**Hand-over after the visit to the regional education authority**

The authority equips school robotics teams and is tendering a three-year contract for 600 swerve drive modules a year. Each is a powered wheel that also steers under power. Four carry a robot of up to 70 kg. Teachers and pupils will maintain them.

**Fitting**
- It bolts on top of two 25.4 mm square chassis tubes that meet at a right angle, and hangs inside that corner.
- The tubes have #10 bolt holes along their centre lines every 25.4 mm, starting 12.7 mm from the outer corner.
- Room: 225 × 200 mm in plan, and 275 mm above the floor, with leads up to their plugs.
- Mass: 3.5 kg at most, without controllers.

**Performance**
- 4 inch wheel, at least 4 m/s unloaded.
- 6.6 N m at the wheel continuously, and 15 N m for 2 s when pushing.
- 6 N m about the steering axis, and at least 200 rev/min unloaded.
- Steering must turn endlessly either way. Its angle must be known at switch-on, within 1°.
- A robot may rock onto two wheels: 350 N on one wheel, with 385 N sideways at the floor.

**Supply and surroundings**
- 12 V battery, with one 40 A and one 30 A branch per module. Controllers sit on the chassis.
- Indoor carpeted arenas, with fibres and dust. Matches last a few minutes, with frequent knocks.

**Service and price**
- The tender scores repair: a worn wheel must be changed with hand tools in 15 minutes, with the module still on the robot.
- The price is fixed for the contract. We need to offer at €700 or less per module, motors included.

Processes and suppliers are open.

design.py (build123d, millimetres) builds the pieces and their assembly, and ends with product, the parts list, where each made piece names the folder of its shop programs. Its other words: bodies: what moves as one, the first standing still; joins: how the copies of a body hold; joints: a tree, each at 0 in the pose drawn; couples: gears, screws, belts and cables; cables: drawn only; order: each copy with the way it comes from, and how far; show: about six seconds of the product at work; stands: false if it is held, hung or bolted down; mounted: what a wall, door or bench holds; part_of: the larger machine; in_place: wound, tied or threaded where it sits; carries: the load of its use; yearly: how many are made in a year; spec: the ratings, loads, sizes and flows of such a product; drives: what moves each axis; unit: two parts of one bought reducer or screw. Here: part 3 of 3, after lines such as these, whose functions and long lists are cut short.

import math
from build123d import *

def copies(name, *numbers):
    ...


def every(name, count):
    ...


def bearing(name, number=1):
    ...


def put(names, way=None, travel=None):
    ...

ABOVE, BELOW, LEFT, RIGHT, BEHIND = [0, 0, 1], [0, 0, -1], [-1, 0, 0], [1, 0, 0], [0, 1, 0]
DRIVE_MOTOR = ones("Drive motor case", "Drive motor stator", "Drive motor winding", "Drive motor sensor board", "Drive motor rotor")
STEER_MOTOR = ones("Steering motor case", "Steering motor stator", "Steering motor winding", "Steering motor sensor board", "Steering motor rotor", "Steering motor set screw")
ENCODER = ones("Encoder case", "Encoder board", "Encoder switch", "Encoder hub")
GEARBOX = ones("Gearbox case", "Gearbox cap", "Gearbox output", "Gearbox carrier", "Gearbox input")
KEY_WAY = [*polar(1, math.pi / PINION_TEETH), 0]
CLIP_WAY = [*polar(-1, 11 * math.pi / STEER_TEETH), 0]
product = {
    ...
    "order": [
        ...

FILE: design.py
        {"group": "housing", "steps": [put("Bearing housing-1"), put(bearing("Main"), BELOW, 15)]},
        put("@housing", ABOVE, 15),
        put(every("Standoff", 4), ABOVE, 15),
        put(every("Standoff screw", 4), BELOW, 25),
        put("Bearing retainer-1", BELOW, 10),
        put(every("Retainer screw", 8), BELOW, 15),
        {"group": "hub", "steps": [put("Pivot hub-1"), put("Key 4x4-1", RIGHT, 10), put("Steering gear-1", BELOW, 45)]},
        put("@hub", ABOVE, 50),
        put("Pivot spacer-1", BELOW, 15),
        {"group": "gear plate", "steps": [
            put("Gear plate-1"), put(bearing("Shaft"), BELOW, 12), put(every("Fork spacer", 4), BELOW, 10), put(every("Fork screw", 4), ABOVE, 40)]},
        put("@gear plate", BELOW, 15),
        put(every("Hub screw", 6), BELOW, 40),
        {"group": "fork", "steps": [
            put("Fork-1"), put(bearing("Shaft", 2), ABOVE, 12), put(bearing("Web"), ABOVE, 15), put("Bevel shaft-1", ABOVE, 50),
            put("Bevel pinion-1", BELOW, 60), put("Pinion washer-1", BELOW, 45), put("Pinion screw-1", BELOW, 50), put("Drive gear-1", ABOVE, 25)]},
        put("@fork", BELOW, 40),
        put(every("Lock nut", 4), BELOW, 80),
        {"group": "wheel", "steps": [
            put("Wheel core-1"), {"put": ["Tread-1"], "in_place": "poured"},  # injection-moulded over the core
            put("Bevel gear-1", RIGHT, 15), put(every("Wheel sleeve", 6), LEFT, 30), put("Wheel hub-1", LEFT, 15), put(every("Wheel screw", 6), LEFT, 40)]},
        put("@wheel", BELOW, 75),
        put("Axle-1", LEFT, 100),
        put("Mesh shim-1", LEFT, 20),
        put("Short axle spacer-1", LEFT, 20),
        put("Mesh shim-2", RIGHT, 50),
        put("Long axle spacer-1", RIGHT, 50),
        put(bearing("Hex", 1), LEFT, 15),
        put(bearing("Hex", 2), RIGHT, 15),
        put("End washer-1", LEFT, 10),
        put("End screw-1", LEFT, 20),
        put("End washer-2", RIGHT, 10),
        put("End screw-2", RIGHT, 20),
        # The encoder goes on its shaft at the bench, and its bearing follows the motor plate, so that the plate comes down over no hex
        {"group": "encoder", "steps": [put("Encoder shaft-1"), put("E-clip-1", CLIP_WAY, 20), put("Encoder gear-1", ABOVE, 35), put(ENCODER, ABOVE, 30)]},
        put("@encoder", ABOVE, 45),
        {"group": "motor plate", "steps": [
            put("Motor plate-1"), put(DRIVE_MOTOR, ABOVE, 40), put(every("Drive motor screw", 4), BELOW, 35), put("Key 2x2-1", KEY_WAY, 10),
            {"group": "pinion", "steps": [put("Drive pinion-1"), put("Clamp collar-1", ABOVE, 15)]}, put("@pinion", BELOW, 35),
            put("Collar screw-1", [-KEY_WAY[1], KEY_WAY[0], 0], 15),
            put(GEARBOX, ABOVE, 30), put(every("Gearbox screw", 4), BELOW, 25), put("Output spacer-1", BELOW, 25), put("Output gear-1", BELOW, 20),
            put("End washer-3", BELOW, 10), put("End screw-3", BELOW, 20)]},
        put("@motor plate", ABOVE, 90),  # a turn of the fork and of the wheel lets the two pinions find their gaps; then the standoffs enter their sockets
        put(every("Motor plate screw", 4), ABOVE, 65),
        put(every("Encoder screw", 2), ABOVE, 15),
        put(bearing("Hex", 3), ABOVE, 15),
        {"group": "bracket", "steps": [put("Steering bracket-1"), put(bearing("Input"), ABOVE, 10)]},
        put("@bracket", ABOVE, 60),
        put(every("Bracket screw", 2), ABOVE, 25),
        {"group": "large pulley", "steps": [put("Large pulley-1"), put("Input shaft-1", BELOW, 20)]},
        put("@large pulley", ABOVE, 35),
        put("Set screw-1", RIGHT, 25),
        {"group": "steering motor", "steps": [put(STEER_MOTOR), put("Small pulley-1", ABOVE, 20)]},  # pressed on flush, with the shaft's other end on the anvil
        # The belt goes round the large pulley first. The loose motor is tilted toward it, and brings the small pulley up through the bracket and the belt's loop
        {"put": ["Timing belt-1"], "in_place": "wound"},
        put("@steering motor", BELOW, 25),
        put(every("Steering motor screw", 2), ABOVE, 25),  # started beside the slack belt, and tightened with the motor drawn out by 60 N
        put("Belt cover-1", ABOVE, 30),
        put(every("Cover screw", 2), ABOVE, 40),
        {"group": "plugs", "steps": [
            put("Plug holder-1"), put("Drive plug-1", LEFT, 45), put("Power plug-1", RIGHT, 25), put(every("Drive plug screw", 2), BELOW, 25), put(every("Plug screw", 2), ABOVE, 20),
            put(copies("Sensor plug", 1, 2), LEFT, 20), put("Sensor plug-3", RIGHT, 20)]},
        put("@plugs", BEHIND, 25),
        put(every("Holder screw", 2), BEHIND, 45),
        {"put": ["Cable tie-1"], "in_place": "tied"},
    ],
    "show": [
        {"move": {"wheel": 540}, "seconds": 1.5, "steady": True},
        {"move": {"steer": 90, "wheel": 900}, "seconds": 1.5},
        {"move": {"steer": 360, "wheel": 1800}, "seconds": 3},
    ],
    "stands": False,
    "mounted": ["Mounting plate-1"],
    "part_of": "competition robot chassis",
    "carries": [{"on": ["Tread-1"], "newtons": 350, "way": ABOVE}],  # half of a 70 kg robot
    "spec": {
        "grams": 3150,
        "volts": 12,
        "mates": [["Mounting plate-1", "holes 25.4"]],
        "loads": [{"joint": "wheel", "newton_metres": 6.6}, {"joint": "steer", "newton_metres": 6},
                  {"on": "Tread-1", "newtons": 385, "way": RIGHT, "at": [0, 0, 0]}],  # all the grip of the loaded tread
    },
}
